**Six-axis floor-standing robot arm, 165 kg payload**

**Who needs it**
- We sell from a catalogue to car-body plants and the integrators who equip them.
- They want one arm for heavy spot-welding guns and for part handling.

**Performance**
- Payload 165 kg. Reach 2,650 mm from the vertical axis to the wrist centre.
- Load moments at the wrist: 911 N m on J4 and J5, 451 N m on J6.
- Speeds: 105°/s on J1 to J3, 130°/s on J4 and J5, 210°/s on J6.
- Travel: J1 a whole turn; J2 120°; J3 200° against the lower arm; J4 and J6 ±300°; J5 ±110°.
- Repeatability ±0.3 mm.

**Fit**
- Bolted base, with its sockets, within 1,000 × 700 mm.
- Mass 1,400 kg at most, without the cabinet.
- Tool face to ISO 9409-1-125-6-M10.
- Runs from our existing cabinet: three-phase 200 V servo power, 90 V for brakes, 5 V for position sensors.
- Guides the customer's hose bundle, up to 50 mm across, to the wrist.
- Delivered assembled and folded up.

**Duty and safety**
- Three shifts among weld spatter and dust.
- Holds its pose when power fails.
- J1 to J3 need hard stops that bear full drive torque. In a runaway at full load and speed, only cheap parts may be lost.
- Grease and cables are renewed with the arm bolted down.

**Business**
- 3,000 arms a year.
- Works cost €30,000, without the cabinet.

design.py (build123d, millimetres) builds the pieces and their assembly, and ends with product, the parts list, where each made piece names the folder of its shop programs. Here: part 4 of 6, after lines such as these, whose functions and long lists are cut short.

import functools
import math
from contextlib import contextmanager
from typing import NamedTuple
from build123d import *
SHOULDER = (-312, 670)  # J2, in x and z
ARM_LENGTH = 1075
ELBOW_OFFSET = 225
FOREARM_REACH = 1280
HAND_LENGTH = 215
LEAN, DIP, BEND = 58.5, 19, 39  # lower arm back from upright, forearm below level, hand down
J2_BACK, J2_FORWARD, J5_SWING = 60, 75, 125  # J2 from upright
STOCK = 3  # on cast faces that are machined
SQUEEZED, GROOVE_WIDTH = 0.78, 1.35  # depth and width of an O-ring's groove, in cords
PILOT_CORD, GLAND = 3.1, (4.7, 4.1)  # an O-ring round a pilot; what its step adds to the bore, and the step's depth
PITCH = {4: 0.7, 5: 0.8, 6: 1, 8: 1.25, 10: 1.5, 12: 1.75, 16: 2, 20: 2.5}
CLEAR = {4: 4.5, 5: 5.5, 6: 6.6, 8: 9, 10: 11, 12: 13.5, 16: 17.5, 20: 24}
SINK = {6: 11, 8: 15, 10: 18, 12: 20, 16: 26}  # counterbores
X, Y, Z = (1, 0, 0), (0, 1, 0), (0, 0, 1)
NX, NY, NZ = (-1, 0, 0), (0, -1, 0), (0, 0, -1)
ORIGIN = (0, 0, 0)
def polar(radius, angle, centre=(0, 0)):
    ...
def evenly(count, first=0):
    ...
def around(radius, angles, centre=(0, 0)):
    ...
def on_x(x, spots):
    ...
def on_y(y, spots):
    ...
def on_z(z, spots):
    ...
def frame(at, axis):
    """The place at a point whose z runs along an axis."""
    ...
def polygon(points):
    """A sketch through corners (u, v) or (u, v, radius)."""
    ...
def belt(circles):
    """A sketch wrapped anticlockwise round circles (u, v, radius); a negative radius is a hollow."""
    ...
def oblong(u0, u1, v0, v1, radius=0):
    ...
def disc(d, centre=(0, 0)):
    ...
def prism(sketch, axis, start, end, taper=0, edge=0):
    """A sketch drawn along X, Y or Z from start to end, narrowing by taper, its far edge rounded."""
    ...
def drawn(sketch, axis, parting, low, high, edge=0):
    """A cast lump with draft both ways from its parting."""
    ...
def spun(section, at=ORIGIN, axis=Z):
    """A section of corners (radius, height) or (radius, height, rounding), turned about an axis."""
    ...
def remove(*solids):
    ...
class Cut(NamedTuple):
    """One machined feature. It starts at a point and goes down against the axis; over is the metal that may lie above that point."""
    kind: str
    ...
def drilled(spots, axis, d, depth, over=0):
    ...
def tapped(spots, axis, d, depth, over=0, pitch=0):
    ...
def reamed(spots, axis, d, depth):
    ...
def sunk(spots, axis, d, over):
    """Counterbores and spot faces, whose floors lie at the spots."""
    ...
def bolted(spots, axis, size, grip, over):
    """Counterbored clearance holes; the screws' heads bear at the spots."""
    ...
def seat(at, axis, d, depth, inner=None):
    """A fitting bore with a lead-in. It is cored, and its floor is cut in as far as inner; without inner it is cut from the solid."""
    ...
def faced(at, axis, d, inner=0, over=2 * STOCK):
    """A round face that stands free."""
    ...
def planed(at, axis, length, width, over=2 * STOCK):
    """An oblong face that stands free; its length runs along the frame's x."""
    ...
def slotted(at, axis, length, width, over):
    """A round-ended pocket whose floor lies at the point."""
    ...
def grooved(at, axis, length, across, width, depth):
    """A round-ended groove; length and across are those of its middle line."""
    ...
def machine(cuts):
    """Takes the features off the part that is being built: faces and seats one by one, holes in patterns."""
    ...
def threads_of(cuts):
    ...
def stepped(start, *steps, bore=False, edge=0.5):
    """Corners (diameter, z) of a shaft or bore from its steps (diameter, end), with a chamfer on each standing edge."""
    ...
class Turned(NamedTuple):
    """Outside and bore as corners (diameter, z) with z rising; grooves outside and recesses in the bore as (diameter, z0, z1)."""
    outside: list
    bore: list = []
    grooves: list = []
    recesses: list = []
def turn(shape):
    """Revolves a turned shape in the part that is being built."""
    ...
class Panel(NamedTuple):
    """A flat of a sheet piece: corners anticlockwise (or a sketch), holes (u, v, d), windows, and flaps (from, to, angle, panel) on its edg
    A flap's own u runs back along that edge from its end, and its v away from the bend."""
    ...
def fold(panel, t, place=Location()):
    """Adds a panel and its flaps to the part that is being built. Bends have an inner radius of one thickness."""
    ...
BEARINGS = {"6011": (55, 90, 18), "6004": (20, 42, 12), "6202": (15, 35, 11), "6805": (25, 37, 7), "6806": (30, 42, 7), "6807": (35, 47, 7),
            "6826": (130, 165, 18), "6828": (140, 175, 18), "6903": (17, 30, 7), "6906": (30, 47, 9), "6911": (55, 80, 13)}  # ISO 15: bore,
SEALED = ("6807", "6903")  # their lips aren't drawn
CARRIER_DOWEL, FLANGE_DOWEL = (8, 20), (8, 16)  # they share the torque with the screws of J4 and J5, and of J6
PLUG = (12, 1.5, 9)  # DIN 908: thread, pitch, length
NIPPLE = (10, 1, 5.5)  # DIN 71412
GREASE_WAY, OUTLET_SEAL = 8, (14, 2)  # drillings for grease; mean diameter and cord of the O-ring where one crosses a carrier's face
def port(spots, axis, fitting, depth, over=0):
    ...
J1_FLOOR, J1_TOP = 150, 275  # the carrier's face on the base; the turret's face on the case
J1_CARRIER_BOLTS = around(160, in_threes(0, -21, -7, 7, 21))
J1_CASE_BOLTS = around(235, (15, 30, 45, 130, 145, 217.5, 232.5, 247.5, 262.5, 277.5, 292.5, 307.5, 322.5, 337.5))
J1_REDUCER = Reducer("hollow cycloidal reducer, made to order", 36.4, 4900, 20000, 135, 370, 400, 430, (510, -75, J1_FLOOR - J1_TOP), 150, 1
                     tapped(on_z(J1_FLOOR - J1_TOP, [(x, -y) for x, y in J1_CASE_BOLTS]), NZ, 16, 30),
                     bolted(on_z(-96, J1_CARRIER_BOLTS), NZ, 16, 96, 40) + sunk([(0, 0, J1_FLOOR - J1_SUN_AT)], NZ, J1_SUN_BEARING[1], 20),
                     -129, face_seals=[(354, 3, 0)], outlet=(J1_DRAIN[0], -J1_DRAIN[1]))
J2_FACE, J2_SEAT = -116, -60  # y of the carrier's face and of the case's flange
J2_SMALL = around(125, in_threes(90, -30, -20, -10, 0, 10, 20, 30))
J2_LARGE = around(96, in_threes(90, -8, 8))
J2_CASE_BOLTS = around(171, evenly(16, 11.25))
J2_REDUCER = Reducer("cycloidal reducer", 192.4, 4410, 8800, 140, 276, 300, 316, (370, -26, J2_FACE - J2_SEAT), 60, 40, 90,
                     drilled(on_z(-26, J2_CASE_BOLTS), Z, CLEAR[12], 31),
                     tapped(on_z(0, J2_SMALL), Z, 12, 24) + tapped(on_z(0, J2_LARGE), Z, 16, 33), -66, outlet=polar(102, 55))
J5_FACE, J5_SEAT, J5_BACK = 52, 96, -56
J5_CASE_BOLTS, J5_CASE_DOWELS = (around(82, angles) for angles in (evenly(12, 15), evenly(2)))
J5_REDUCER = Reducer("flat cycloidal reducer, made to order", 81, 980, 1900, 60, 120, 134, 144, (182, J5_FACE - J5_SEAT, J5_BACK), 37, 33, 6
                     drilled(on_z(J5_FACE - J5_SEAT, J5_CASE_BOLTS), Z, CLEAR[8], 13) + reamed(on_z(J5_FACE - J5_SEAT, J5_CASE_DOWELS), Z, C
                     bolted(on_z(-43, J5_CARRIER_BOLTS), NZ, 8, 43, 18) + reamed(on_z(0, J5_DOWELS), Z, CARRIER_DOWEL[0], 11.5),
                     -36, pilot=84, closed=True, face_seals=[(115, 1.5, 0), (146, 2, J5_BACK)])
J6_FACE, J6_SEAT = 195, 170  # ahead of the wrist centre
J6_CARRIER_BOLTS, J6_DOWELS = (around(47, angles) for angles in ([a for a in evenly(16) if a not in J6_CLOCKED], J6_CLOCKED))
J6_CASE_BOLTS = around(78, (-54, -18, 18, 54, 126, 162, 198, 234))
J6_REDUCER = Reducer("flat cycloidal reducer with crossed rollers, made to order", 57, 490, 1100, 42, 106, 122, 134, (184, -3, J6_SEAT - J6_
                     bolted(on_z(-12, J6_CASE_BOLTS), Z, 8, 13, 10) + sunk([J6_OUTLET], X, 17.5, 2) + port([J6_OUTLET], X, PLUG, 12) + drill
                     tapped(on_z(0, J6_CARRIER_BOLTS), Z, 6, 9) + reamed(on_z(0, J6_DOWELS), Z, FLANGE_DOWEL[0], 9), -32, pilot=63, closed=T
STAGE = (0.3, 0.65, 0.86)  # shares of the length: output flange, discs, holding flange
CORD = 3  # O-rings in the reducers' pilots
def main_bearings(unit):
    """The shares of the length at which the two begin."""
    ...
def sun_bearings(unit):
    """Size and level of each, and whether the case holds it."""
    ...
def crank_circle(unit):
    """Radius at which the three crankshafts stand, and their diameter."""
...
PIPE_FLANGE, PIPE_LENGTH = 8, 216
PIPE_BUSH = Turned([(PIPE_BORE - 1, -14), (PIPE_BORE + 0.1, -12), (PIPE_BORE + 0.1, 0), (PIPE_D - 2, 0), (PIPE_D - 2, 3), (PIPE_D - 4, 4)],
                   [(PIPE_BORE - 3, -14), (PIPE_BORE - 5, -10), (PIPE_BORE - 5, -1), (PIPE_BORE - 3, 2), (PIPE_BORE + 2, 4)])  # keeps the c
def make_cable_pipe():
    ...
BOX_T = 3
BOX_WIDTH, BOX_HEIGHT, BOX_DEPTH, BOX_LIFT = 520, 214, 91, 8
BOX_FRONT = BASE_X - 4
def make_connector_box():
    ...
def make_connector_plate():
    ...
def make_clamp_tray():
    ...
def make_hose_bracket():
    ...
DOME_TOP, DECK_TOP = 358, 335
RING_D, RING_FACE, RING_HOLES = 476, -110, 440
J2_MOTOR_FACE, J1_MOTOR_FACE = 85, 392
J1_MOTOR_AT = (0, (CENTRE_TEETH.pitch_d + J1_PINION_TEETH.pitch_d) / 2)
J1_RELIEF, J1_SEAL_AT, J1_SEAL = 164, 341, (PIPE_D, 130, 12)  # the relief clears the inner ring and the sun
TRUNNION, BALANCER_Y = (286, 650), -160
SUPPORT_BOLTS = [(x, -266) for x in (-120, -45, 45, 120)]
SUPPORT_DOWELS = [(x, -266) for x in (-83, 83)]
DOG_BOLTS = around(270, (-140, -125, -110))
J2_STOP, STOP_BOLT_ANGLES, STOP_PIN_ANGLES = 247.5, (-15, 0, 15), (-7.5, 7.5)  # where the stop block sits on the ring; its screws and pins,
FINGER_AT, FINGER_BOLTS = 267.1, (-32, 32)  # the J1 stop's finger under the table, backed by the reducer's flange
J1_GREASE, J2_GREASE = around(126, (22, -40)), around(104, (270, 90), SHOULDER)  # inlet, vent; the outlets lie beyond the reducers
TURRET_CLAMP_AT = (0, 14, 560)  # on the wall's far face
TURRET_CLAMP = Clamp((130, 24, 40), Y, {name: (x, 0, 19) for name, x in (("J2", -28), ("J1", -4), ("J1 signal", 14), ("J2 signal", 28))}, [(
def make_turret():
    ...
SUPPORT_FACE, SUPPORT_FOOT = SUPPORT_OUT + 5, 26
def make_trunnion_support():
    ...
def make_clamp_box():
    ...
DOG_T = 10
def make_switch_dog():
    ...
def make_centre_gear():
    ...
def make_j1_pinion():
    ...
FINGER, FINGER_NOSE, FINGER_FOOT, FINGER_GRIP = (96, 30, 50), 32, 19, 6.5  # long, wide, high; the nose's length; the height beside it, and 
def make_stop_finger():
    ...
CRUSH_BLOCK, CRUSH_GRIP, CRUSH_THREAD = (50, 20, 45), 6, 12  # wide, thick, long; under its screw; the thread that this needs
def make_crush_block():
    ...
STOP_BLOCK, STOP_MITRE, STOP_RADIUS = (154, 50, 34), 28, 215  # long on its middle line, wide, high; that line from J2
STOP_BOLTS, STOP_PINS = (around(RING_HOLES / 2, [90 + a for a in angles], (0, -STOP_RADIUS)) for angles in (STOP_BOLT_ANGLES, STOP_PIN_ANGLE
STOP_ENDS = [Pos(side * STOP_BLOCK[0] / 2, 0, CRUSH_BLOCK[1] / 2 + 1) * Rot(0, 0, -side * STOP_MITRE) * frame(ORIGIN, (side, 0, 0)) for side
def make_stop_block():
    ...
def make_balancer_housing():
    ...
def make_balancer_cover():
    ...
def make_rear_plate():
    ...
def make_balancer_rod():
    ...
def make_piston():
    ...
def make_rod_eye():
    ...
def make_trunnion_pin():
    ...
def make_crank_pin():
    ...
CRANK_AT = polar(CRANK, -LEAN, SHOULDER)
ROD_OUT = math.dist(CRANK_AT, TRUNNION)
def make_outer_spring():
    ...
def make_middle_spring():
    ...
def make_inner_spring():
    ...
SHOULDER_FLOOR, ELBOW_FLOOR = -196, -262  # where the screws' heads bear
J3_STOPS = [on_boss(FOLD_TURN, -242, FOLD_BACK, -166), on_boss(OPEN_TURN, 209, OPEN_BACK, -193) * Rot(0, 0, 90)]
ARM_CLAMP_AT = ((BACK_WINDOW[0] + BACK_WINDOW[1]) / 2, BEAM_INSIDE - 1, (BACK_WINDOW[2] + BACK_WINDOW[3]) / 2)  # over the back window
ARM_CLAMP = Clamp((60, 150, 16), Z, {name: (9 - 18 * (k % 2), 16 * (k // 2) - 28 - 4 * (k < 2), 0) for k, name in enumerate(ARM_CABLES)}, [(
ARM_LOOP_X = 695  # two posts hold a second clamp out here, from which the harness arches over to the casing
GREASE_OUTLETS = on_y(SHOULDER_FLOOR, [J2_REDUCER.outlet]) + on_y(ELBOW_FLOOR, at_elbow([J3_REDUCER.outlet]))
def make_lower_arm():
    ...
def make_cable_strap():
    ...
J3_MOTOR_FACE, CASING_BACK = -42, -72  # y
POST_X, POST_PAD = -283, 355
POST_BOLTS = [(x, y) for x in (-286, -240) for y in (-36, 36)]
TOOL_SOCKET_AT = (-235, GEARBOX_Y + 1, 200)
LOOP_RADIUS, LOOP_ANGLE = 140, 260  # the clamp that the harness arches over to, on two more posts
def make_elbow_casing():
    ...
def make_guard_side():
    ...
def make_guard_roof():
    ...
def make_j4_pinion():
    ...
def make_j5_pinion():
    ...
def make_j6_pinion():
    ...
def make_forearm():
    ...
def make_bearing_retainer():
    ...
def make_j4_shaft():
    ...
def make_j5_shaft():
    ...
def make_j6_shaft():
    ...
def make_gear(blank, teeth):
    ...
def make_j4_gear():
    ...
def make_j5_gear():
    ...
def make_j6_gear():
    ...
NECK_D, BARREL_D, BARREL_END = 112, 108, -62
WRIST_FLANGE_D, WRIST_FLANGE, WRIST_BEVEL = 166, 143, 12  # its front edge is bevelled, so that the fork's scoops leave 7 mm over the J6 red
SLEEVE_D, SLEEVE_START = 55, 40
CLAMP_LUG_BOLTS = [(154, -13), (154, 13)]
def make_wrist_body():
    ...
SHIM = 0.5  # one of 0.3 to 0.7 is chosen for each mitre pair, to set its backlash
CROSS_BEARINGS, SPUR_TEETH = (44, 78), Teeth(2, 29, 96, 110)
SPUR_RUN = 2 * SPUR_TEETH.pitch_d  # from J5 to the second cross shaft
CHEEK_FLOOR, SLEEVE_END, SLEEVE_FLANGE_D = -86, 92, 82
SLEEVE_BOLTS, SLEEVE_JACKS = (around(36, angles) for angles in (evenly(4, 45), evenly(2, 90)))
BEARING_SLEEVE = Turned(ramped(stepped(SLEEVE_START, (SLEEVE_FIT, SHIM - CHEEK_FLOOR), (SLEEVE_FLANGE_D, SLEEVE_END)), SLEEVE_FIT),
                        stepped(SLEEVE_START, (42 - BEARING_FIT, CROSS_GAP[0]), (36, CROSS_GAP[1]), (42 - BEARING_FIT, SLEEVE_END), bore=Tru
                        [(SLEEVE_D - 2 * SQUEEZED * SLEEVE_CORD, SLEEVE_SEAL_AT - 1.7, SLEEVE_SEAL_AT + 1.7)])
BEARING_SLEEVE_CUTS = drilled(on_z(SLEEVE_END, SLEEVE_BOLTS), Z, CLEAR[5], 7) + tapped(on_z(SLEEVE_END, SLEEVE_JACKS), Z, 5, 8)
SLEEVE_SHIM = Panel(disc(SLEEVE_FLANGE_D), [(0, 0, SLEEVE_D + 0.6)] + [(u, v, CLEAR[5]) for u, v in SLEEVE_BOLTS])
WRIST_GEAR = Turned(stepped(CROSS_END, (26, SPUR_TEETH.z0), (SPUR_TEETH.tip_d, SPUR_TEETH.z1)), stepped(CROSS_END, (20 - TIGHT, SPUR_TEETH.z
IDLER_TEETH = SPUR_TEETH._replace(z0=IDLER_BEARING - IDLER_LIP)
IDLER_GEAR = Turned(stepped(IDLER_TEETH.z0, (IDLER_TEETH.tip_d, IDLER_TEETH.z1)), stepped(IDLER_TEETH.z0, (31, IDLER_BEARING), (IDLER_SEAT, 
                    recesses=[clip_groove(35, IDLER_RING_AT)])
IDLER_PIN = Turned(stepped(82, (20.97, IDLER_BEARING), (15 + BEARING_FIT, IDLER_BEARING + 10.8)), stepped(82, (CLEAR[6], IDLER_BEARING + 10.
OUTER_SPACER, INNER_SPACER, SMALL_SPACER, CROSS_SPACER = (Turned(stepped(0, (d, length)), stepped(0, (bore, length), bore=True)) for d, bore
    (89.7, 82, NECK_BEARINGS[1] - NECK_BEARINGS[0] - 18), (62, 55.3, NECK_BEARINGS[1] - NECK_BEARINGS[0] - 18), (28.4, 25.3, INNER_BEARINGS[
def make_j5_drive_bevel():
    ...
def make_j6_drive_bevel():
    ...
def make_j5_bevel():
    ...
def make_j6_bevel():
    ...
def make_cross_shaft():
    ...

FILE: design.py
def make_wrist_gear():
    return make_gear(WRIST_GEAR, SPUR_TEETH)


def make_idler_gear():
    return make_gear(IDLER_GEAR, IDLER_TEETH)


def make_bearing_sleeve():
    with BuildPart() as sleeve:
        turn(BEARING_SLEEVE)
        machine(BEARING_SLEEVE_CUTS)
    return sleeve.part


def make_sleeve_shim():
    with BuildPart() as shim:
        fold(SLEEVE_SHIM, SHIM)
    return shim.part


def make_cross_spacer():
    return make_turned(CROSS_SPACER)


def make_idler_pin():
    return make_turned(IDLER_PIN)


def make_outer_spacer():
    return make_turned(OUTER_SPACER)


def make_inner_spacer():
    return make_turned(INNER_SPACER)


def make_small_spacer():
    return make_turned(SMALL_SPACER)


# ================================================================ wrist fork: J5 on y, the flange toward -x
NEAR_CHEEK, FAR_CHEEK = (-115, -64), (60, J5_SEAT)  # y
OVAL_R, FAR_R, NOSE_D = 61, 92, 180
OVAL_END, OVAL_COVER_T = -168, 10
OVAL_BOLTS = [(x, side * z) for x, z in ((31, 42), (-62, 52), (-152, 41)) for side in (-1, 1)]
OVAL_PLUGS = [(-8, -30), (-8, 30), (-140, 0)]
CHEEK_MIDDLE, CHEEK_POCKET = -SPUR_RUN / 2, (SPUR_RUN + SLEEVE_FLANGE_D + 2, SLEEVE_FLANGE_D + 2)  # the room of the spur gears
OVAL_SEAL = (CHEEK_POCKET[0] + 5.6, CHEEK_POCKET[1] + 5.6, 2)  # its O-ring: long, across, cord


def oval():
    return polygon([(OVAL_R, -OVAL_R, OVAL_R - 3), (OVAL_R, OVAL_R, OVAL_R - 3), (OVAL_END + 2, OVAL_R, 38), (OVAL_END, 0, 100), (OVAL_END + 2, -OVAL_R, 38)])


@functools.cache
def fork_outside():
    nose, r = -J6_SEAT, NOSE_D / 2
    with BuildPart() as body:
        add(spun([(0, nose - 7), (r, nose - 7), (r, -122, 40), (62, -66, 10), (0, -64)], axis=X))
        add(prism(oval(), Y, -40, NEAR_CHEEK[0] - 7))
        add(prism(belt([(0, 0, FAR_R), (-122, 24, 38), (-122, -24, 38)]), Y, 40, FAR_CHEEK[1] + 7))
        add(drawn(oblong(nose - 5.5, 100, NEAR_CHEEK[0] - STOCK - 2, FAR_CHEEK[1] + STOCK + 3), Z, 0, -100, 100), mode=Mode.INTERSECT)
        gap = oblong(-69, 120, NEAR_CHEEK[1] - 1.6, FAR_CHEEK[0] + 1.8, 8)
        remove(prism(gap, Z, 100, 0, 1), prism(gap, Z, -100, 0, 1))
        # scoops that clear the wrist body at the ends of the swing
        rim = WRIST_FLANGE_D / 2 + 2
        neck = spun([(0, 0), (NECK_D / 2 + 2, 0), (NECK_D / 2 + 2, WRIST_FLANGE - 2), (rim - WRIST_BEVEL - 1, WRIST_FLANGE - 2, 6), (rim, WRIST_FLANGE + WRIST_BEVEL - 1, 4), (rim, 260), (0, 260)], axis=X)
        remove(*(neck.rotate(Axis.Y, side * (J5_SWING + 0.5)) for side in (-1, 1)))
    return body.part


def fork_room():
    """The cored room of the last bevel pair."""
    across = spun([(0, NEAR_CHEEK[0] - 36), (SLEEVE_D / 2 - STOCK, NEAR_CHEEK[0] - 36), (SLEEVE_D / 2 - STOCK, -2 - SLEEVE_START), (29, 2 - SLEEVE_START), (27, 74, 10), (0, 74)], (-SPUR_RUN, 0, 0), Y)
    pilot = J6_REDUCER.body / 2 - STOCK
    along = spun([(0, -J6_SEAT - 40), (pilot, -J6_SEAT - 40), (pilot, -130, 10), (24, -102), (0, -102)], axis=X)
    return across.fuse(along.cut(prism(oblong(-149, -90, -70, 70), Y, 1 - SLEEVE_START, -70)))


@functools.cache
def fork_casting():
    with BuildPart() as casting:
        add(fork_outside())
        remove(fork_room())
    return casting.part


FORK_CUTS = (faced((-J6_SEAT, 0, 0), NX, NOSE_D + 6, J6_REDUCER.body - 10) + seat((-J6_SEAT, 0, 0), NX, J6_REDUCER.body, 23.5, 70) + tapped(on_x(-J6_SEAT, J6_CASE_BOLTS), NX, 8, 15)
             + planed((-54, NEAR_CHEEK[0], 0), NY, 236, 128) + slotted((CHEEK_MIDDLE, CHEEK_FLOOR, 0), NY, *CHEEK_POCKET, CHEEK_FLOOR - NEAR_CHEEK[0])
             + seat((0, CHEEK_FLOOR, 0), NY, SLEEVE_D, NEAR_CHEEK[1] - CHEEK_FLOOR + 1) + seat((-SPUR_RUN, CHEEK_FLOOR, 0), NY, SLEEVE_D, 2 - CHEEK_FLOOR - SLEEVE_START, SLEEVE_D - 2 * STOCK)
             + tapped([(x + u, CHEEK_FLOOR, v) for x in (0, -SPUR_RUN) for u, v in SLEEVE_BOLTS], NY, 5, 12)
             + seat((-SPUR_RUN / 2, CHEEK_FLOOR, 0), NY, 21, 4) + tapped([(-SPUR_RUN / 2, CHEEK_FLOOR + 4, 0)], NY, 6, 12) + tapped(on_y(NEAR_CHEEK[0], OVAL_BOLTS), NY, 6, 14)
             + planed((-35, FAR_CHEEK[1], 0), Y, 262, 192) + seat((0, FAR_CHEEK[1], 0), Y, J5_REDUCER.body, FAR_CHEEK[1] - FAR_CHEEK[0] + 1)
             + tapped(on_y(FAR_CHEEK[1], J5_CASE_BOLTS), Y, 8, 20) + reamed(on_y(FAR_CHEEK[1], J5_CASE_DOWELS), Y, CARRIER_DOWEL[0], 11))


def make_wrist_fork():
    with BuildPart() as fork:
        add(fork_casting())
        machine(FORK_CUTS)
    return fork.part


OVAL_FACE = NEAR_CHEEK[0] - OVAL_COVER_T


def oval_cover_casting():
    return prism(oval(), Y, NEAR_CHEEK[0] + 2, OVAL_FACE, 2, 4)


OVAL_COVER_CUTS = (planed((-54, NEAR_CHEEK[0], 0), Y, 236, 128, 3) + drilled(on_y(NEAR_CHEEK[0], OVAL_BOLTS), Y, CLEAR[6], OVAL_COVER_T + 1) + sunk(on_y(OVAL_FACE + 5, OVAL_BOLTS), NY, SINK[6], 5)
                   + sunk(on_y(OVAL_FACE + 1, OVAL_PLUGS), NY, 19, 1) + port(on_y(OVAL_FACE + 1, OVAL_PLUGS), NY, PLUG, OVAL_COVER_T + 2)
                   + grooved((CHEEK_MIDDLE, NEAR_CHEEK[0], 0), Y, *OVAL_SEAL[:2], 2.5, SQUEEZED * OVAL_SEAL[2]))


def make_oval_cover():
    with BuildPart() as cover:
        add(oval_cover_casting())
        machine(OVAL_COVER_CUTS)
    return cover.part


J5_COVER_ROOM, J5_COVER_BOSS = 13, 23  # the boss takes J5's grease outlet
J5_COVER = Turned(stepped(0, (J5_REDUCER.flange[0], 6), (149, J5_COVER_ROOM + 4), (30, J5_COVER_BOSS), edge=1), stepped(0, (139, J5_COVER_ROOM), (0, J5_COVER_BOSS), bore=True))
J5_COVER_CUTS = drilled(on_z(0, J5_CASE_BOLTS), NZ, CLEAR[8], 7) + port([(0, 0, J5_COVER_ROOM)], NZ, PLUG, 14)


def make_j5_cover():
    with BuildPart() as cover:
        turn(J5_COVER)
        machine(J5_COVER_CUTS)
    return cover.part


# Six M10 and a dowel of 10 on a circle of 125, and a centring bore of 80 H7, as in ISO 9409-1-125-6-M10
FLANGE_D, FLANGE_T, TOOL_CIRCLE, TOOL_PILOT = 160, HAND_LENGTH - J6_FACE, 125, 80
TOOL_BOLTS, TOOL_DOWEL = around(TOOL_CIRCLE / 2, evenly(6)), polar(TOOL_CIRCLE / 2, 30)
TOOL_FLANGE = Turned(stepped(0, (FLANGE_D, FLANGE_T), edge=1.5), stepped(0, (J6_REDUCER.pilot, 5), (0, FLANGE_T - 8), (TOOL_PILOT, FLANGE_T), bore=True))
FLANGE_GRIP = 9
TOOL_FLANGE_CUTS = (bolted(on_z(FLANGE_GRIP, J6_CARRIER_BOLTS), Z, 6, FLANGE_GRIP, FLANGE_T - FLANGE_GRIP) + reamed(on_z(FLANGE_T, J6_DOWELS), Z, FLANGE_DOWEL[0], FLANGE_T + 1)
                    + tapped(on_z(FLANGE_T, TOOL_BOLTS), Z, 10, FLANGE_T + 3) + reamed(on_z(FLANGE_T, [TOOL_DOWEL]), Z, 10, 10))
ADAPTER_D, ADAPTER_T, ADAPTER_GRIP = 210, 16, 6
ADAPTER_PLAY = 0.08  # off its pilot, so that this and the dowel both go in
TOOL_ADAPTER = Turned(stepped(-6, (TOOL_PILOT - ADAPTER_PLAY, 0), (ADAPTER_D, ADAPTER_T), edge=1), stepped(-6, (48, ADAPTER_T), bore=True))
TOOL_ADAPTER_CUTS = (bolted(on_z(ADAPTER_GRIP, TOOL_BOLTS), Z, 10, ADAPTER_GRIP, ADAPTER_T - ADAPTER_GRIP) + reamed(on_z(ADAPTER_T, [TOOL_DOWEL]), Z, 10, ADAPTER_T + 1)
                     + tapped(on_z(ADAPTER_T, around(86, evenly(6, 30))), Z, 10, ADAPTER_T + 3) + [Cut("slot", at, Z, 26, 0, over=ADAPTER_T + 2, length=26.2) for at in on_z(-1, around(ADAPTER_D / 2 + 2, evenly(4, 15)))])


def make_tool_adapter():
    with BuildPart() as adapter:
        turn(TOOL_ADAPTER)
        machine(TOOL_ADAPTER_CUTS)
    return adapter.part


def make_tool_flange():
    with BuildPart() as flange:
        turn(TOOL_FLANGE)
        machine(TOOL_FLANGE_CUTS)
    return flange.part


# ================================================================ dressing post and hose clamps
POST_FOOT_T, POST_SPACER = 10, 23
POST_D, POST_WALL, POST_TOP = 32, 3, 850
POST_FOOT_AT = POST_PAD + POST_SPACER
POST_FOOT = Panel([(-340, -50, 6), (-226, -50, 6), (-226, 50, 6), (-340, 50, 6)], [(u, v, CLEAR[10]) for u, v in POST_BOLTS] + [(POST_X, 0, 12)])
TIE_SCREW = (-322, 0)  # on the foot's toe
POST_FOOT_CUTS = tapped(on_z(POST_FOOT_T, [TIE_SCREW]), Z, 8, POST_FOOT_T + 3)
BOOM_D, BOOM_LENGTH, BOOM_Z, BOOM_TILT, BOOM_YAW = 30, 330, 660, 6, -10
SWIVEL_D, SWIVEL_T, SWIVEL_OFFSET = 96, 52, 16
SWIVEL = Turned(stepped(-SWIVEL_T / 2, (SWIVEL_D, SWIVEL_T / 2), edge=4))
SWIVEL_SCREWS = [(SWIVEL_OFFSET, -22), (SWIVEL_OFFSET, 22), polar(-26, BOOM_TILT)]
BOOM_SEAT = -6
BOOM_BORE = sunk([(*polar(BOOM_SEAT, BOOM_TILT), 0)], (*polar(-1, BOOM_TILT), 0), BOOM_D + 0.2, SWIVEL_D / 2)
SWIVEL_CUTS = sunk([(SWIVEL_OFFSET, -SWIVEL_D / 2 - 1, 0)], Y, POST_D + 0.2, SWIVEL_D + 2) + tapped(on_z(SWIVEL_T / 2, SWIVEL_SCREWS), Z, 8, 15)
SLIDER_X, SLIDER_D, SLIDER_LENGTH, SLIDER_FLAT = -138, 56, 100, 26
SLIDER = Turned(stepped(-SLIDER_LENGTH / 2, (SLIDER_D, SLIDER_LENGTH / 2), edge=2), stepped(-SLIDER_LENGTH / 2, (BOOM_D + 0.2, SLIDER_LENGTH / 2), bore=True))
SLIDER_SCREWS, SLIDER_NOTCH = (-38, 38), (16, 8)  # the notch between its two collars: wide, deep
SLIDER_CUTS = (sunk([(0, SLIDER_FLAT, 0)], Y, 26, 3) + tapped([(0, SLIDER_FLAT, 0)], Y, 8, 14) + tapped([(0, SLIDER_D / 2, z) for z in SLIDER_SCREWS], Y, 8, 16)
               + slotted((0, SLIDER_NOTCH[1] - SLIDER_D / 2, 0), NY, SLIDER_D + 4, *SLIDER_NOTCH))
STEM_LENGTH = 55
CLAMP_STEM = Turned(stepped(0, (24, 22), (48, STEM_LENGTH), edge=1), stepped(0, (CLEAR[8], STEM_LENGTH), bore=True))
JAW_T, JAW_WALL, JAW_EAR = 20, 12, 20
HOSE_JAW, WRIST_JAW = 100, 60  # bores


def jaw_ear(bore):
    return bore / 2 + JAW_EAR / 2 + 2


def jaw_panel(bore):
    r = bore / 2 + JAW_WALL
    band = (disc(2 * r) & oblong(-r - 1, r + 1, -r - 1, 0)).fuse(*(disc(JAW_EAR, (side * jaw_ear(bore), 0)) for side in (-1, 1)))
    if bore == HOSE_JAW:
        band = band.fuse(oblong(-16, 16, -r - 2, -r + 8))  # its foot
    return Panel(band.cut(disc(bore)).clean(), [(side * jaw_ear(bore), 0, CLEAR[8]) for side in (-1, 1)])


JAW_FOOT = HOSE_JAW / 2 + JAW_WALL + 2
JAW_GRIP = 5
HOSE_JAW_CUTS = bolted([(0, JAW_GRIP - JAW_FOOT, JAW_T / 2)], Y, 8, JAW_GRIP, 11)


def make_hose_jaw():
    with BuildPart() as jaw:
        fold(jaw_panel(HOSE_JAW), JAW_T)
        machine(HOSE_JAW_CUTS)
    return jaw.part


JAW_BOLT_RADIUS, JAW_BOLT_ANGLES = 36.5, (30, 58)  # the fixed jaw is screwed to its arm by its band, which leaves its ear to the closing screw
WRIST_JAW_CUTS = tapped(on_z(0, around(JAW_BOLT_RADIUS, [-a for a in JAW_BOLT_ANGLES])), NZ, 5, 12)
CLOSING_SCREW = 55  # through both ears, the arm and a nut


def make_wrist_jaw():
    with BuildPart() as jaw:
        fold(jaw_panel(WRIST_JAW), JAW_T)
        machine(WRIST_JAW_CUTS)
    return jaw.part


CLAMP_ARM_T, WRIST_CLAMP_AT, WRIST_CLAMP_TURN = 6, (62, -116), 52
WRIST_HOSE_AT = polar(-jaw_ear(WRIST_JAW), WRIST_CLAMP_TURN, WRIST_CLAMP_AT)
JAW_BOLTS = around(JAW_BOLT_RADIUS, [WRIST_CLAMP_TURN + a for a in JAW_BOLT_ANGLES], WRIST_HOSE_AT)
CLAMP_ARM = Panel(belt([(*CLAMP_LUG_BOLTS[1], 13), (*JAW_BOLTS[1], 6.4), (*WRIST_HOSE_AT, -WRIST_JAW / 2), (*WRIST_CLAMP_AT, 11), (150, -30, 17)]),
                  [(u, v, CLEAR[8]) for u, v in CLAMP_LUG_BOLTS + [WRIST_CLAMP_AT]] + [(u, v, CLEAR[5]) for u, v in JAW_BOLTS])


def make_clamp_arm():
    with BuildPart() as arm:
        fold(CLAMP_ARM, CLAMP_ARM_T)
    return arm.part


def make_post_foot():
    with BuildPart() as foot:
        fold(POST_FOOT, POST_FOOT_T)
        machine(POST_FOOT_CUTS)
    return foot.part


POST_LENGTH = POST_TOP - POST_FOOT_AT - POST_FOOT_T


def make_post():
    return make_ring(POST_D, POST_D - 2 * POST_WALL, POST_LENGTH)


def make_boom():
    return make_ring(BOOM_D, BOOM_D - 2 * POST_WALL, BOOM_LENGTH)


def make_swivel():
    with BuildPart() as swivel:
        turn(SWIVEL)
        machine(BOOM_BORE + SWIVEL_CUTS)
    return swivel.part


def make_slider():
    with BuildPart() as slider:
        turn(SLIDER)
        machine(SLIDER_CUTS)
    return slider.part


def make_clamp_stem():
    return make_turned(CLAMP_STEM)


# ================================================================ the pieces
PEACH, GREY, BLACK, BRIGHT, ZINC = "#eeb48c paint", "#3d423e paint", "blackened steel", "ground steel", "zinc steel"
# The elbow casing and the forearm are solution treated and aged to T6 before they are milled
IRON, ALLOY, GEAR_STEEL, SHAFT_STEEL, SHEET_STEEL, PLATE_STEEL = "ductile iron", "aluminium A356", "case-hardening steel 16MnCr5", "steel C45", "steel DC01", "mild steel S235"
MADE = {
    "Base": (make_base, "cast iron", GREY), "Cable pipe": (make_cable_pipe, SHAFT_STEEL, BLACK),
    "Connector box": (make_connector_box, SHEET_STEEL, GREY), "Connector plate": (make_connector_plate, SHEET_STEEL, GREY), "Hose bracket": (make_hose_bracket, SHEET_STEEL, GREY),
    "Turret": (make_turret, IRON, PEACH), "Trunnion support": (make_trunnion_support, IRON, PEACH), "Clamp box": (make_clamp_box, SHEET_STEEL, PEACH),
    "Switch dog": (make_switch_dog, PLATE_STEEL, PEACH), "Centre gear": (make_centre_gear, GEAR_STEEL, BRIGHT), "J1 pinion": (make_j1_pinion, GEAR_STEEL, BRIGHT),
    "Stop block": (make_stop_block, SHAFT_STEEL, BLACK), "Swing stop": (make_swing_stop, SHAFT_STEEL, BLACK), "Stop finger": (make_stop_finger, SHAFT_STEEL, BLACK),
    "Stop buffer": (make_stop_buffer, PLATE_STEEL, BLACK), "Crush block": (make_crush_block, "aluminium 1050-H14", "aluminium"), "Clamp tray": (make_clamp_tray, SHEET_STEEL, ZINC),
    "Balancer housing": (make_balancer_housing, IRON, PEACH), "Balancer cover": (make_balancer_cover, IRON, PEACH), "Rear plate": (make_rear_plate, SHEET_STEEL, PEACH),
    "Balancer rod": (make_balancer_rod, "alloy steel 42CrMo4", BLACK), "Piston": (make_piston, SHAFT_STEEL, BLACK), "Rod eye": (make_rod_eye, IRON, "black paint"),
    "Outer spring": (make_outer_spring, "spring steel", BLACK), "Middle spring": (make_middle_spring, "spring steel", BLACK), "Inner spring": (make_inner_spring, "spring steel", BLACK),
    "Trunnion pin": (make_trunnion_pin, "alloy steel 42CrMo4", BLACK), "Crank pin": (make_crank_pin, "alloy steel 42CrMo4", BLACK),
    "Lower arm": (make_lower_arm, IRON, PEACH), "Cable strap": (make_cable_strap, SHEET_STEEL, ZINC),
    "Elbow casing": (make_elbow_casing, ALLOY, PEACH), "Guard side": (make_guard_side, SHEET_STEEL, PEACH), "Guard roof": (make_guard_roof, SHEET_STEEL, PEACH),
    "J4 pinion": (make_j4_pinion, GEAR_STEEL, BRIGHT), "J5 pinion": (make_j5_pinion, GEAR_STEEL, BRIGHT), "J6 pinion": (make_j6_pinion, GEAR_STEEL, BRIGHT),
    "J4 gear": (make_j4_gear, GEAR_STEEL, BRIGHT), "J5 gear": (make_j5_gear, GEAR_STEEL, BRIGHT), "J6 gear": (make_j6_gear, GEAR_STEEL, BRIGHT),
    "Forearm": (make_forearm, ALLOY, PEACH), "Bearing retainer": (make_bearing_retainer, SHEET_STEEL, BLACK),
    "J4 shaft": (make_j4_shaft, SHAFT_STEEL, BLACK), "J5 shaft": (make_j5_shaft, SHAFT_STEEL, BLACK), "J6 shaft": (make_j6_shaft, SHAFT_STEEL, BLACK),
    "Wrist body": (make_wrist_body, IRON, PEACH), "Wrist fork": (make_wrist_fork, IRON, PEACH), "Oval cover": (make_oval_cover, ALLOY, PEACH), "J5 cover": (make_j5_cover, PLATE_STEEL, PEACH),
    "J5 drive bevel": (make_j5_drive_bevel, GEAR_STEEL, BRIGHT), "J6 drive bevel": (make_j6_drive_bevel, GEAR_STEEL, BRIGHT), "J5 bevel": (make_j5_bevel, GEAR_STEEL, BRIGHT),
    "J6 bevel": (make_j6_bevel, GEAR_STEEL, BRIGHT), "Cross shaft": (make_cross_shaft, GEAR_STEEL, BRIGHT), "Wrist gear": (make_wrist_gear, GEAR_STEEL, BRIGHT),
    "Idler gear": (make_idler_gear, GEAR_STEEL, BRIGHT), "Idler pin": (make_idler_pin, SHAFT_STEEL, BRIGHT), "Bearing sleeve": (make_bearing_sleeve, SHAFT_STEEL, BRIGHT),
    "Outer spacer": (make_outer_spacer, SHAFT_STEEL, BRIGHT), "Inner spacer": (make_inner_spacer, SHAFT_STEEL, BRIGHT), "Small spacer": (make_small_spacer, SHAFT_STEEL, BRIGHT),
    "Cross spacer": (make_cross_spacer, SHAFT_STEEL, BRIGHT), "Sleeve shim": (make_sleeve_shim, SHEET_STEEL, BLACK),
    "Tool flange": (make_tool_flange, SHAFT_STEEL, BLACK), "Tool adapter": (make_tool_adapter, SHAFT_STEEL, "black paint"),
    "Post foot": (make_post_foot, PLATE_STEEL, "black paint"), "Post": (make_post, PLATE_STEEL, "black paint"), "Boom": (make_boom, PLATE_STEEL, "black paint"),
    "Swivel": (make_swivel, "aluminium 6061-T6", "black paint"), "Slider": (make_slider, "aluminium 6061-T6", "black paint"), "Clamp stem": (make_clamp_stem, "aluminium 6061-T6", "black paint"),
    "Hose jaw": (make_hose_jaw, "aluminium 5052-H32", "black paint"), "Wrist jaw": (make_wrist_jaw, "aluminium 5052-H32", "black paint"), "Clamp arm": (make_clamp_arm, PLATE_STEEL, "black paint"),
}
STEEL_DENSITY = 7.85e-3  # grams a cubic millimetre
SHAPES, ENTRIES, PLACES = {}, {}, {}
BODIES, JOINS, STEPS = {"base": []}, [], [[]]


def folder(name):
    return name.lower().replace(" ", "_")


def bought(name, title, maker, finish, material="steel", grams=None, threads=()):
    """Enters a bought piece, and gives its name."""
    if name not in SHAPES:
        SHAPES[name] = maker()
        ENTRIES[name] = {"bought": title, "finish": finish, "material": material}
        if grams or "steel" in material:
            ENTRIES[name]["grams"] = round(grams or SHAPES[name].volume * STEEL_DENSITY, 1)
        if threads:
            ENTRIES[name]["threads"] = list(threads)
    return name


def male(d, length, pitch=0):
    return [{"male": True, "d": d, "pitch": pitch or PITCH[d], "from": [0, 0, -length], "to": [0, 0, 0]}]


def copy(name, place, body):
    """Enters one copy of a piece, and gives the copy's name."""
    if name not in SHAPES:
        maker, material, finish = MADE[name]
        SHAPES[name], ENTRIES[name] = maker(), {"folder": folder(name), "material": material, "finish": finish}
    PLACES.setdefault(name, []).append(place)
    BODIES.setdefault(body, []).append(label := f"{name}-{len(PLACES[name])}")
    return label


def copies(name):
    return [place * SHAPES[name] for place in PLACES[name]]


def heading(place, axis):
    return [round(v, 6) for v in (place * Location(axis)).position - place.position]


def spot(place, point=ORIGIN):
    return [round(v, 4) for v in (place * Location(point)).position]


def step(labels, place, axis, travel, **more):
    STEPS[-1].append({"put": labels, "from": heading(place, axis), "travel": travel, **more})
    return labels


def put(name, place, body, axis=Z, travel=100, pressed=(), **more):
    """One copy, which comes along an axis of its own place; pressed names what it is pressed into or onto."""
    label = copy(name, place, body)
    JOINS.extend([label, other, "press"] for other in pressed)
    return step([label], place, axis, travel, **more)[0]


@contextmanager
def group(name, place, axis, travel, **more):
    """What is put meanwhile is built aside, and then comes as one."""
    STEPS.append([])
    yield
    inside = STEPS.pop()
    STEPS[-1].append({"group": name, "steps": inside})
    step(["@" + name], place, axis, travel, **more)


def fit(name, place, spots, axis, body, travel, sideways=0):
    """Like pieces at several spots, in one step. Those in a waist round their axis are brought in sideways, one by one."""
    if not sideways:
        return step([copy(name, place * frame(at, axis), body) for at in spots], place, axis, travel)
    for at in spots:
        moves = [Vector(axis) * travel, (Vector(at) - Vector(axis) * Vector(at).dot(Vector(axis))).normalized() * sideways]
        step([copy(name, place * frame(at, axis), body)], place, axis, travel, path=[heading(place, tuple(move)) for move in moves])


def screws(d, length, place, spots, axis, body, painted=False, sideways=0):
    """Socket screws of class 12.9, set with threadlocker."""
    name = f"{'Painted screw' if painted else 'Screw'} M{d}x{length}"
    if name not in SHAPES:
        SHAPES[name], ENTRIES[name] = make_screw(d, length), {"bought": f"ISO4762 M{d}x{length}", "finish": PEACH if painted else BLACK}
    fit(name, place, spots, axis, body, length + (20 if sideways else 30), sideways)

def dowel(d, length, place, body, seat=None, axis=Z):
    """Those of the stops are hardened. seat: what it is driven into, unless a screw locks it."""
    title = f"hardened dowel pin {d} m6 x {length}, steel, ISO 8734" if (d, length) in (STOP_DOWEL, SHEAR_PIN) else f"ISO2338 {d}x{length}"
    name = bought(f"Dowel pin {d}x{length}", title, lambda: make_turned(Turned(stepped(0, (d, length), edge=d / 10))), BRIGHT)
    return put(name, place, body, axis, length + 10, [seat] if seat else [])


def spring_pins(d, length, place, spots, body, seat):
    """They stand half in a joint's face, round its axis, each with its slot in the line of the load."""
    name = bought(f"Spring pin {d}x{length}", f"slotted spring pin ISO 8752 {d} x {length}, heavy duty, {SPRING_PINS[d][-1]} kN", lambda: make_spring_pin(d, length), BLACK, "spring steel")
    for u, v in spots:
        put(name, place * Pos(u, v, -length / 2) * Rot(0, 0, math.degrees(math.atan2(v, u))), body, Z, length + 10, [seat])


def crush_blocks(place, seats, body):
    for at in seats:
        put("Crush block", place * at, body, Z, 30)
        screws(6, 16, place * at, [(0, 0, CRUSH_GRIP)], Z, body)


def stop_block(place, body, owner):
    """The block of J2 on its pins and screws."""
    for at in STOP_PINS:
        dowel(*SHEAR_PIN, place * Pos(*at, PIN_IN_STOP - SHEAR_PIN[1]), body, owner)
    with group("stop block", place, Z, 60):
        put("Stop block", place, body)
        crush_blocks(place, STOP_ENDS, body)
    screws(12, 40, place, on_z(STOP_BLOCK[2] - 13, STOP_BOLTS), Z, body)


def tie_posts(place, spots, body):
    title = "hexagon spacer {1} long, {0} across flats, stud M10 x {2}, tapped M8, steel, zinc-plated".format(*TIE_POST)
    fit(bought("Tie post", title, make_tie_post, ZINC, threads=male(10, TIE_POST[2]) + threads_of(TIE_POST_THREAD)), place, spots, Y, body, 40)


def cable_clamp(name, clamp, place, body, length, side=Z):
    title = "split cable clamp {} x {} x {}, polyamide, with rubber inserts for {} cables".format(*clamp.size, len(clamp.ways))
    part = bought(name, title, lambda: make_cable_clamp(clamp), "black plastic", "PA6", math.prod(clamp.size) * 1e-3)
    put(part, place, body, side, 30)
    screws(8, length, place, on_z(clamp.size[2] * (side == Z), clamp.screws), side, body)


def clinch_nuts(spots, axis, sheet):
    """Pressed into a sheet of the connector box from its inner face."""
    if "Clinch nut M6" not in SHAPES:
        SHAPES["Clinch nut M6"], ENTRIES["Clinch nut M6"] = make_clinch_nut(), {"bought": "CLINCH M6", "finish": ZINC}
    JOINS.extend([label, sheet, "press"] for label in fit("Clinch nut M6", WORLD, spots, axis, "base", 15))


def pilot_ring(pilot, place, body, owner):
    """An O-ring stretched over a pilot; place lies on its shoulder and faces along the pilot."""
    bore = pilot - 0.6  # JIS B 2401, series G
    name = bought(f"O-ring {pilot}", f"ORING {bore}x{PILOT_CORD}", lambda: make_o_ring(bore, PILOT_CORD), "black rubber", "rubber NBR")
    put(name, place * Pos(0, 0, GLAND[1] / 2), body, Z, 30, [owner])


def sealing_cap(joint, place):
    """Closes the bore of a reducer's carrier over the draw screw."""
    name = bought("Sealing cap", "sealing cap {} x {}, rubber-coated steel, nbr".format(*SEALING_CAP), make_sealing_cap, "black rubber", "rubber NBR")
    put(name, place, "lower arm", Z, 30, [f"{joint} reducer carrier-1"])


def spacer_sleeve(d, bore, length):
    return bought(f"Spacer sleeve {d}", f"steel spacer sleeve {d} x {bore} x {length}, zinc-plated", lambda: make_ring(d, bore, length), ZINC)


def eye_bolts(d, place, spots, axis, body, turn=0):
    name = bought(f"Eye bolt M{d}", f"eye bolt DIN580 M{d}, steel C15E", lambda: make_eye_bolt(d), BLACK, threads=male(d, EYES[d][0]))
    return step([copy(name, place * frame(at, axis) * Rot(0, 0, turn * (k // 2)), body) for k, at in enumerate(spots)], place, axis, 60)


def plugs(place, spots, axis, body):
    return fit(bought("Grease plug", "screw plug DIN908 M12x1.5, steel, with sealing coat", make_plug, BLACK, threads=male(PLUG[0], PLUG[2], PLUG[1])), place, spots, axis, body, 30)


def nipple(place, at, axis, body):
    fit(bought("Grease nipple", "grease nipple M10x1, DIN 71412 A, straight", make_grease_nipple, ZINC, threads=male(NIPPLE[0], NIPPLE[2], NIPPLE[1])), place, [at], axis, body, 30)


def grease_ports(place, spots, axis, body):
    nipple(place, spots[0], axis, body)
    plugs(place, spots[1:], axis, body)


def bearing(size, place, outer_body, inner_body, axis=Z, travel=100, seat=None, shaft=None):
    """A ball bearing, pressed into its seat or onto its shaft; gives its outer and inner ring."""
    title = "ball bearing {}, {} x {} x {}".format(size + "-2RS C3" * (size in SEALED), *BEARINGS[size])
    rings = [copy(bought(f"Bearing {size} {part} ring", title, lambda: make_bearing_ring(size, part == "outer"), BRIGHT, "bearing steel"), place, body) for part, body in (("outer", outer_body), ("inner", inner_body))]
    JOINS.extend([label, other, "press"] for label, other in zip(rings, (seat, shaft)) if other)
    return step(rings, place, axis, travel)


def bush(sizes, place, body, housing, axis=Z):
    bore, d, length = sizes
    name = bought(f"Bush {bore}x{length}", f"self-lubricating bronze bush with graphite plugs, {bore} F7 after pressing x {d} x {length}", lambda: make_bush(d + BUSH_PRESS, bore + BUSH_CLOSES, length), "bronze", "bronze")
    return put(name, place, body, axis, length + 30, [housing])


def lip_seal(sizes, place, body, axis, travel, housing=None):
    name = bought("Lip seal {}".format(sizes[0]), "rotary shaft seal {} x {} x {}, type A, nbr".format(*sizes), lambda: make_lip_seal(*sizes), "black rubber", "rubber NBR")
    return put(name, place, body, axis, travel, [housing] if housing else [])


def circlip(size, place, body):
    kind = "shaft circlip DIN 471" if CIRCLIPS[size][2] > 0 else "snap ring for bores SB"
    name = bought(f"Circlip {size}", f"{kind} {size} x {CIRCLIPS[size][1]}", lambda: make_circlip(size), BLACK, "spring steel")
    ENTRIES[name]["flexible"] = True
    return put(name, place, body, Z, 70)


def shim_ring(place, body):
    name = bought("Shim ring", f"shim ring DIN 988 {WRIST_SUN_BORE} x 28 x {SHIM}", lambda: make_ring(28, WRIST_SUN_BORE + 0.1, SHIM), BRIGHT)
    put(name, place, body, Z, 50)


def reducer(joint, unit, place, case_body, carrier_body, sun, sun_place, axis, travel, twist=0):
    """A whole reducer with its O-rings, in one step. place is its case's, and the carrier stands at a twist to that; sun: the maker of its input, and its body."""
    case_place, place = place, place * Rot(0, 0, twist)
    part = lambda name, maker, finish=BRIGHT, cuts=(): bought(f"{joint} reducer {name}", unit.title, maker, finish, "alloy steel", threads=threads_of(cuts))
    level = lambda share: place * Pos(0, 0, -share * unit.length)
    labels = [copy(part("case", lambda: make_reducer_case(unit), BLACK, unit.case_cuts), case_place, case_body),
              copy(part("carrier", lambda: make_reducer_carrier(unit), BLACK if unit.pilot else BRIGHT, unit.carrier_cuts), place, carrier_body),
              copy(part("sun", sun[0]), sun_place, sun[1])]
    labels += [copy(part("main bearing", lambda: make_reducer_bearing(unit)), level(share), case_body) for share in main_bearings(unit)]
    labels += [copy(part("disc", lambda: make_reducer_disc(unit)), level(STAGE[0] + share), carrier_body) for share in (0.01, 0.18)]
    labels += [copy(part("crank", lambda: make_reducer_crank(unit)), place * Pos(*at), carrier_body) for at in around(crank_circle(unit)[0], evenly(3, unit.posts + 60))]
    for size, z, in_case in sun_bearings(unit):
        for kind, body in (("outer", case_body if in_case else carrier_body), ("inner", sun[1])):
            labels.append(copy(part(f"{size} {kind} ring", lambda: make_bearing_ring(size, kind == "outer")), place * Pos(0, 0, z), body))
    if unit.outlet:
        d, cord = OUTLET_SEAL
        outlet_seal = bought(f"{joint} reducer outlet O-ring", unit.title, lambda: make_o_ring(d - cord, cord), "black rubber", "rubber NBR")
        labels.append(copy(outlet_seal, place * Pos(*unit.outlet, -SQUEEZED * cord / 2), carrier_body))
    seal = bought(f"{joint} reducer O-ring", unit.title, lambda: make_o_ring(unit.body - 1.6 * CORD, CORD), "black rubber", "rubber NBR")
    for d, cord, z in unit.face_seals:
        face_seal = bought(f"{joint} reducer {'back' if z else 'face'} O-ring", unit.title, lambda: make_o_ring(d - cord, cord), "black rubber", "rubber NBR")
        labels.append(copy(face_seal, place * Pos(0, 0, z + SQUEEZED * cord / (2 if z else -2)), case_body if z else carrier_body))
    step(labels + [copy(seal, place * Pos(0, 0, unit.seal_at), case_body)], place, axis, travel)


MOTOR_PLACES, MOTOR_PARTS, GLANDS = {}, {}, {}


def motor(joint, kind, unit, place, body):
    """A whole servo motor with its O-ring, in one step."""
    part = lambda name, maker, finish, share, threads=(): bought(f"{kind} motor {name}", unit.title, lambda: maker(unit), finish, "steel and copper", 1000 * unit.kg * share, threads)
    seal = bought(f"{kind} motor O-ring", unit.title, lambda: make_o_ring(unit.pilot - 1.6 * MOTOR_CORD, MOTOR_CORD), "black rubber", "rubber NBR")
    power, signal = ([{"male": True, "d": size, "pitch": SOCKETS[size][0], "from": end, "to": (*end[:2], end[2] + PLUG_GRIP + 2)}] for size, end in motor_sockets(unit))
    labels = [copy(part("stator", make_motor_stator, "black paint", 0.58), place, body), copy(part("rotor", make_motor_rotor, BRIGHT, 0.22, threads_of(draw_thread(unit))), place, f"{joint} rotor"),
              copy(part("brake", make_motor_brake, "black paint", 0.18, power), place, body), copy(part("pulse coder", make_motor_coder, "#c0281e plastic", 0.02, signal), place, body), copy(seal, place * Pos(0, 0, 2.5), body)]
    MOTOR_PARTS[joint], MOTOR_PLACES[joint] = labels[:2], (unit, place, body)
    step(labels, place, NZ, 150)


PLUG_TURNS = {"J1": (-117, -84), "J2": (10, -50), "J3": (-80, -70), "J4": (-85, -75), "J5": (-95, -105), "J6": (-115, -95)}  # of the power plug and the signal plug


def motor_plugs():
    for joint, (unit, place, body) in MOTOR_PLACES.items():
        for lead, (size, end), angle in zip((joint, f"{joint} signal"), motor_sockets(unit), PLUG_TURNS[joint]):
            pitch, contacts = SOCKETS[size]
            thread = {"male": False, "d": size, "pitch": pitch, "from": (0, 0, -PLUG_GRIP), "to": ORIGIN}
            name = bought(f"Motor plug M{size}", f"angled keyed motor plug M{size} with coupling ring and cable gland, {contacts}", lambda: make_motor_plug(size), ZINC, "zinc", 0.2 * size ** 2, [thread])
            put(name, plug := place * frame(end, NZ) * Rot(0, 0, angle), body, Z, 20)
            GLANDS[lead] = (body, spot(plug, plug_gland(size)), heading(plug, NX))


def motor_screws(unit, place, body):
    screws(unit.bolt, {12: 40, 8: 30}[unit.bolt], place, on_z(-MOTOR_FLANGE, motor_bolts(unit)), NZ, body)


def geared_motor(joint, kind, unit, place, body, seat_at, length):
    """A motor that takes its pinion on the bench."""
    with group(f"{joint} motor", place, NZ, 200):
        motor(joint, kind, unit, place, body)
        put(f"{joint} pinion", place, f"{joint} rotor", Z, 70)
        screws(unit.draw_screw, length, place, [(0, 0, seat_at)], Z, f"{joint} rotor")
    motor_screws(unit, place, body)


# ================================================================ where the links stand
WORLD = Location()
ARM = Pos(SHOULDER[0], 0, SHOULDER[1]) * Rot(0, LEAN - 90, 0)
CASING = Pos(*spot(ARM, (ARM_LENGTH, 0, 0))) * Rot(0, -DIP, 0)
WRIST = CASING * Pos(-FOREARM_REACH, 0, ELBOW_OFFSET)
HAND = WRIST * Rot(0, -BEND, 0)
BALANCER = Pos(TRUNNION[0], BALANCER_Y, TRUNNION[1]) * Rot(0, 90 - math.degrees(math.atan2(TRUNNION[1] - CRANK_AT[1], TRUNNION[0] - CRANK_AT[0])), 0)
ROD_PLACE = BALANCER * Pos(0, 0, -ROD_OUT)
SHAFTS = WRIST * frame(ORIGIN, X)
TOOL_BOX = CASING * frame(TOOL_SOCKET_AT, Y)
BASE_CLAMP_PLACE, TURRET_CLAMP_PLACE, ARM_CLAMP_PLACE = frame(BASE_CLAMP_AT, NZ), frame(TURRET_CLAMP_AT, Y), ARM * frame(ARM_CLAMP_AT, Y)
ARM_LOOP_PLACE = ARM * frame((ARM_LOOP_X, ARM_CLAMP_AT[1] + TIE_POST[1], ARM_CLAMP_AT[2]), Y)
CASING_LOOP_PLACE = CASING * frame((0, J3_MOTOR_FACE + TIE_POST[1] + ARM_CLAMP.size[2], 0), NY) * Rot(0, 0, LOOP_ANGLE - 180) * Pos(-LOOP_RADIUS, 0, 0)
BOX = frame((BOX_FRONT, 0, 0), X)
LOCK_WASHER = (11, 6.4, 0.7)
EARTH_LUG = BOX * Pos(*EARTH_STUD, BOX_T + LOCK_WASHER[2]) * Rot(0, 0, 180)
BOX_TOP = BOX_LIFT + BOX_HEIGHT


def half_pitch(teeth):
    return Rot(0, 0, 180 / teeth.count)


def assemble_base():
    put("Base", WORLD, "base")
    eye_bolts(16, WORLD, on_z(FOOT - 2, BASE_EYES), Z, "base", 110)
    plugs(WORLD, [DRAIN_PLUG], Y, "base")
    for side in (1, -1):
        buffer = Pos(SWING_PIVOT[0], side * BUFFER_AT, BUFFER_FLOOR + STOP_BUFFER[0] / 2) * Rot(0, 0, side * 90)
        put("Stop buffer", buffer, "base", Z, 60)
        screws(6, 12, buffer, [STOP_BUFFER_CUTS[0].at], Z, "base")
    lever = frame(SWING_PIVOT, X) * Rot(0, 0, -SWING_ANGLE) * Pos(0, 0, -SWING_T / 2)  # it leans on the far buffer
    put("Swing stop", lever, "swing stop", (*polar(1, 90 + SWING_ANGLE), 0), 220)
    dowel(*STOP_DOWEL, frame((7 + STOP_DOWEL[1] - BASE_X, *SWING_PIVOT[1:]), NX), "base")
    screws(8, 25, Pos(*PIVOT_SCREW), [(0, 0, -25)], NZ, "base")
    with group("cable pipe", WORLD, Z, 100):
        pipe = put("Cable pipe", Pos(0, 0, J1_FLOOR), "base")
        pilot_ring(PIPE_D, frame((0, 0, J1_FLOOR), NZ), "base", pipe)
    screws(6, 20, WORLD, on_z(J1_FLOOR + PIPE_FLANGE, PIPE_BOLTS), Z, "base")
    place = frame((0, 0, J1_FLOOR), NZ)
    reducer("J1", J1_REDUCER, place, "turret", "base", (lambda: make_turned(J1_SLEEVE), "J1 sun"), WORLD, NZ, 230)
    screws(16, 120, place, on_z(-96, J1_CARRIER_BOLTS), NZ, "base")
    put("Centre gear", WORLD, "J1 sun", Z, 90, ["J1 reducer sun-1"])
    bearing("6828", Pos(0, 0, J1_BEARING_AT), "turret", "J1 sun", Z, 60, None, "J1 reducer sun-1")


def assemble_turret():
    with group("turret", WORLD, Z, 130):
        turret = put("Turret", WORLD, "turret")
        lip_seal(J1_SEAL, frame((0, 0, J1_SEAL_AT + J1_SEAL[2]), NZ), "turret", Z, 100, turret)
        finger = frame((FINGER_AT, 0, J1_TOP), NZ) * Rot(0, 0, 90)
        dowel(*SHEAR_PIN, finger * Pos(0, 0, PIN_IN_STOP - SHEAR_PIN[1]), "turret", turret)
        put("Stop finger", finger, "turret", Z, 30)
        screws(12, 30, finger, [(x, 0, FINGER_GRIP) for x in FINGER_BOLTS], Z, "turret")
        put("Switch dog", Pos(0, 0, J1_TOP - DOG_T), "turret", NZ, 30)
        screws(8, 25, WORLD, on_z(J1_TOP - DOG_T, DOG_BOLTS), NZ, "turret")
    screws(16, 50, WORLD, on_z(J1_TOP + 22, J1_CASE_BOLTS), Z, "turret", painted=True)
    grease_ports(WORLD, on_z(DOME_TOP - 14, J1_GREASE), Z, "turret")
    edge = bought("Pipe bush", f"polyamide edge bush for tube {PIPE_D} x {(PIPE_D - PIPE_BORE) // 2}", lambda: make_turned(PIPE_BUSH), "black plastic", "PA6")
    put(edge, Pos(0, 0, J1_FLOOR + PIPE_LENGTH), "base", Z, 20, ["Cable pipe-1"], path=[[0, 0, 20], [0, -360, 0]])
    cable_clamp("Turret cable clamp", TURRET_CLAMP, TURRET_CLAMP_PLACE, "turret", 55)
    geared_motor("J1", "Main", MAIN_MOTOR, frame((*J1_MOTOR_AT, J1_MOTOR_FACE), NZ), "turret", 92, 55)
    place, motor_place = (frame((SHOULDER[0], y, SHOULDER[1]), NY) for y in (J2_FACE, J2_MOTOR_FACE))
    reducer("J2", J2_REDUCER, place, "turret", "lower arm", (make_input_gear, "J2 rotor"), motor_place, Z, 260, 90 - LEAN)
    screws(12, 50, place, on_z(-26, J2_CASE_BOLTS), Z, "turret")
    motor("J2", "Arm", ARM_MOTOR, motor_place, "turret")
    motor_screws(ARM_MOTOR, motor_place, "turret")
    screws(8, 45, motor_place, [(0, 0, INPUT_SEAT)], Z, "J2 rotor")
    sealing_cap("J2", place)
    grease_ports(WORLD, on_y(J2_MOTOR_FACE, J2_GREASE), Y, "turret")
    stop_block(frame((SHOULDER[0], RING_FACE, SHOULDER[1]), NY) * Rot(0, 0, J2_STOP - 90) * Pos(0, STOP_RADIUS, 0), "turret", turret)


def assemble_lower_arm():
    with group("lower arm", ARM, NY, 200):
        put("Lower arm", ARM, "lower arm")
        crush_blocks(ARM, J3_STOPS, "lower arm")
        cable_clamp("Arm cable clamp", ARM_CLAMP, ARM_CLAMP_PLACE, "lower arm", 30)
        plugs(ARM, GREASE_OUTLETS, NY, "lower arm")
    screws(12, 100, ARM, on_y(SHOULDER_FLOOR, J2_SMALL), NY, "lower arm")
    screws(16, 110, ARM, on_y(SHOULDER_FLOOR, J2_LARGE), NY, "lower arm")
    spring_pins(DOWEL_D, 30, Pos(0, 0, DECK_TOP), SUPPORT_DOWELS, "turret", "Turret-1")
    put("Trunnion support", WORLD, "turret", Z, 20, path=[[0, 0, 20], [0, -140, 0]])
    screws(16, 50, WORLD, on_z(DECK_TOP + SUPPORT_FOOT, SUPPORT_BOLTS), Z, "turret")
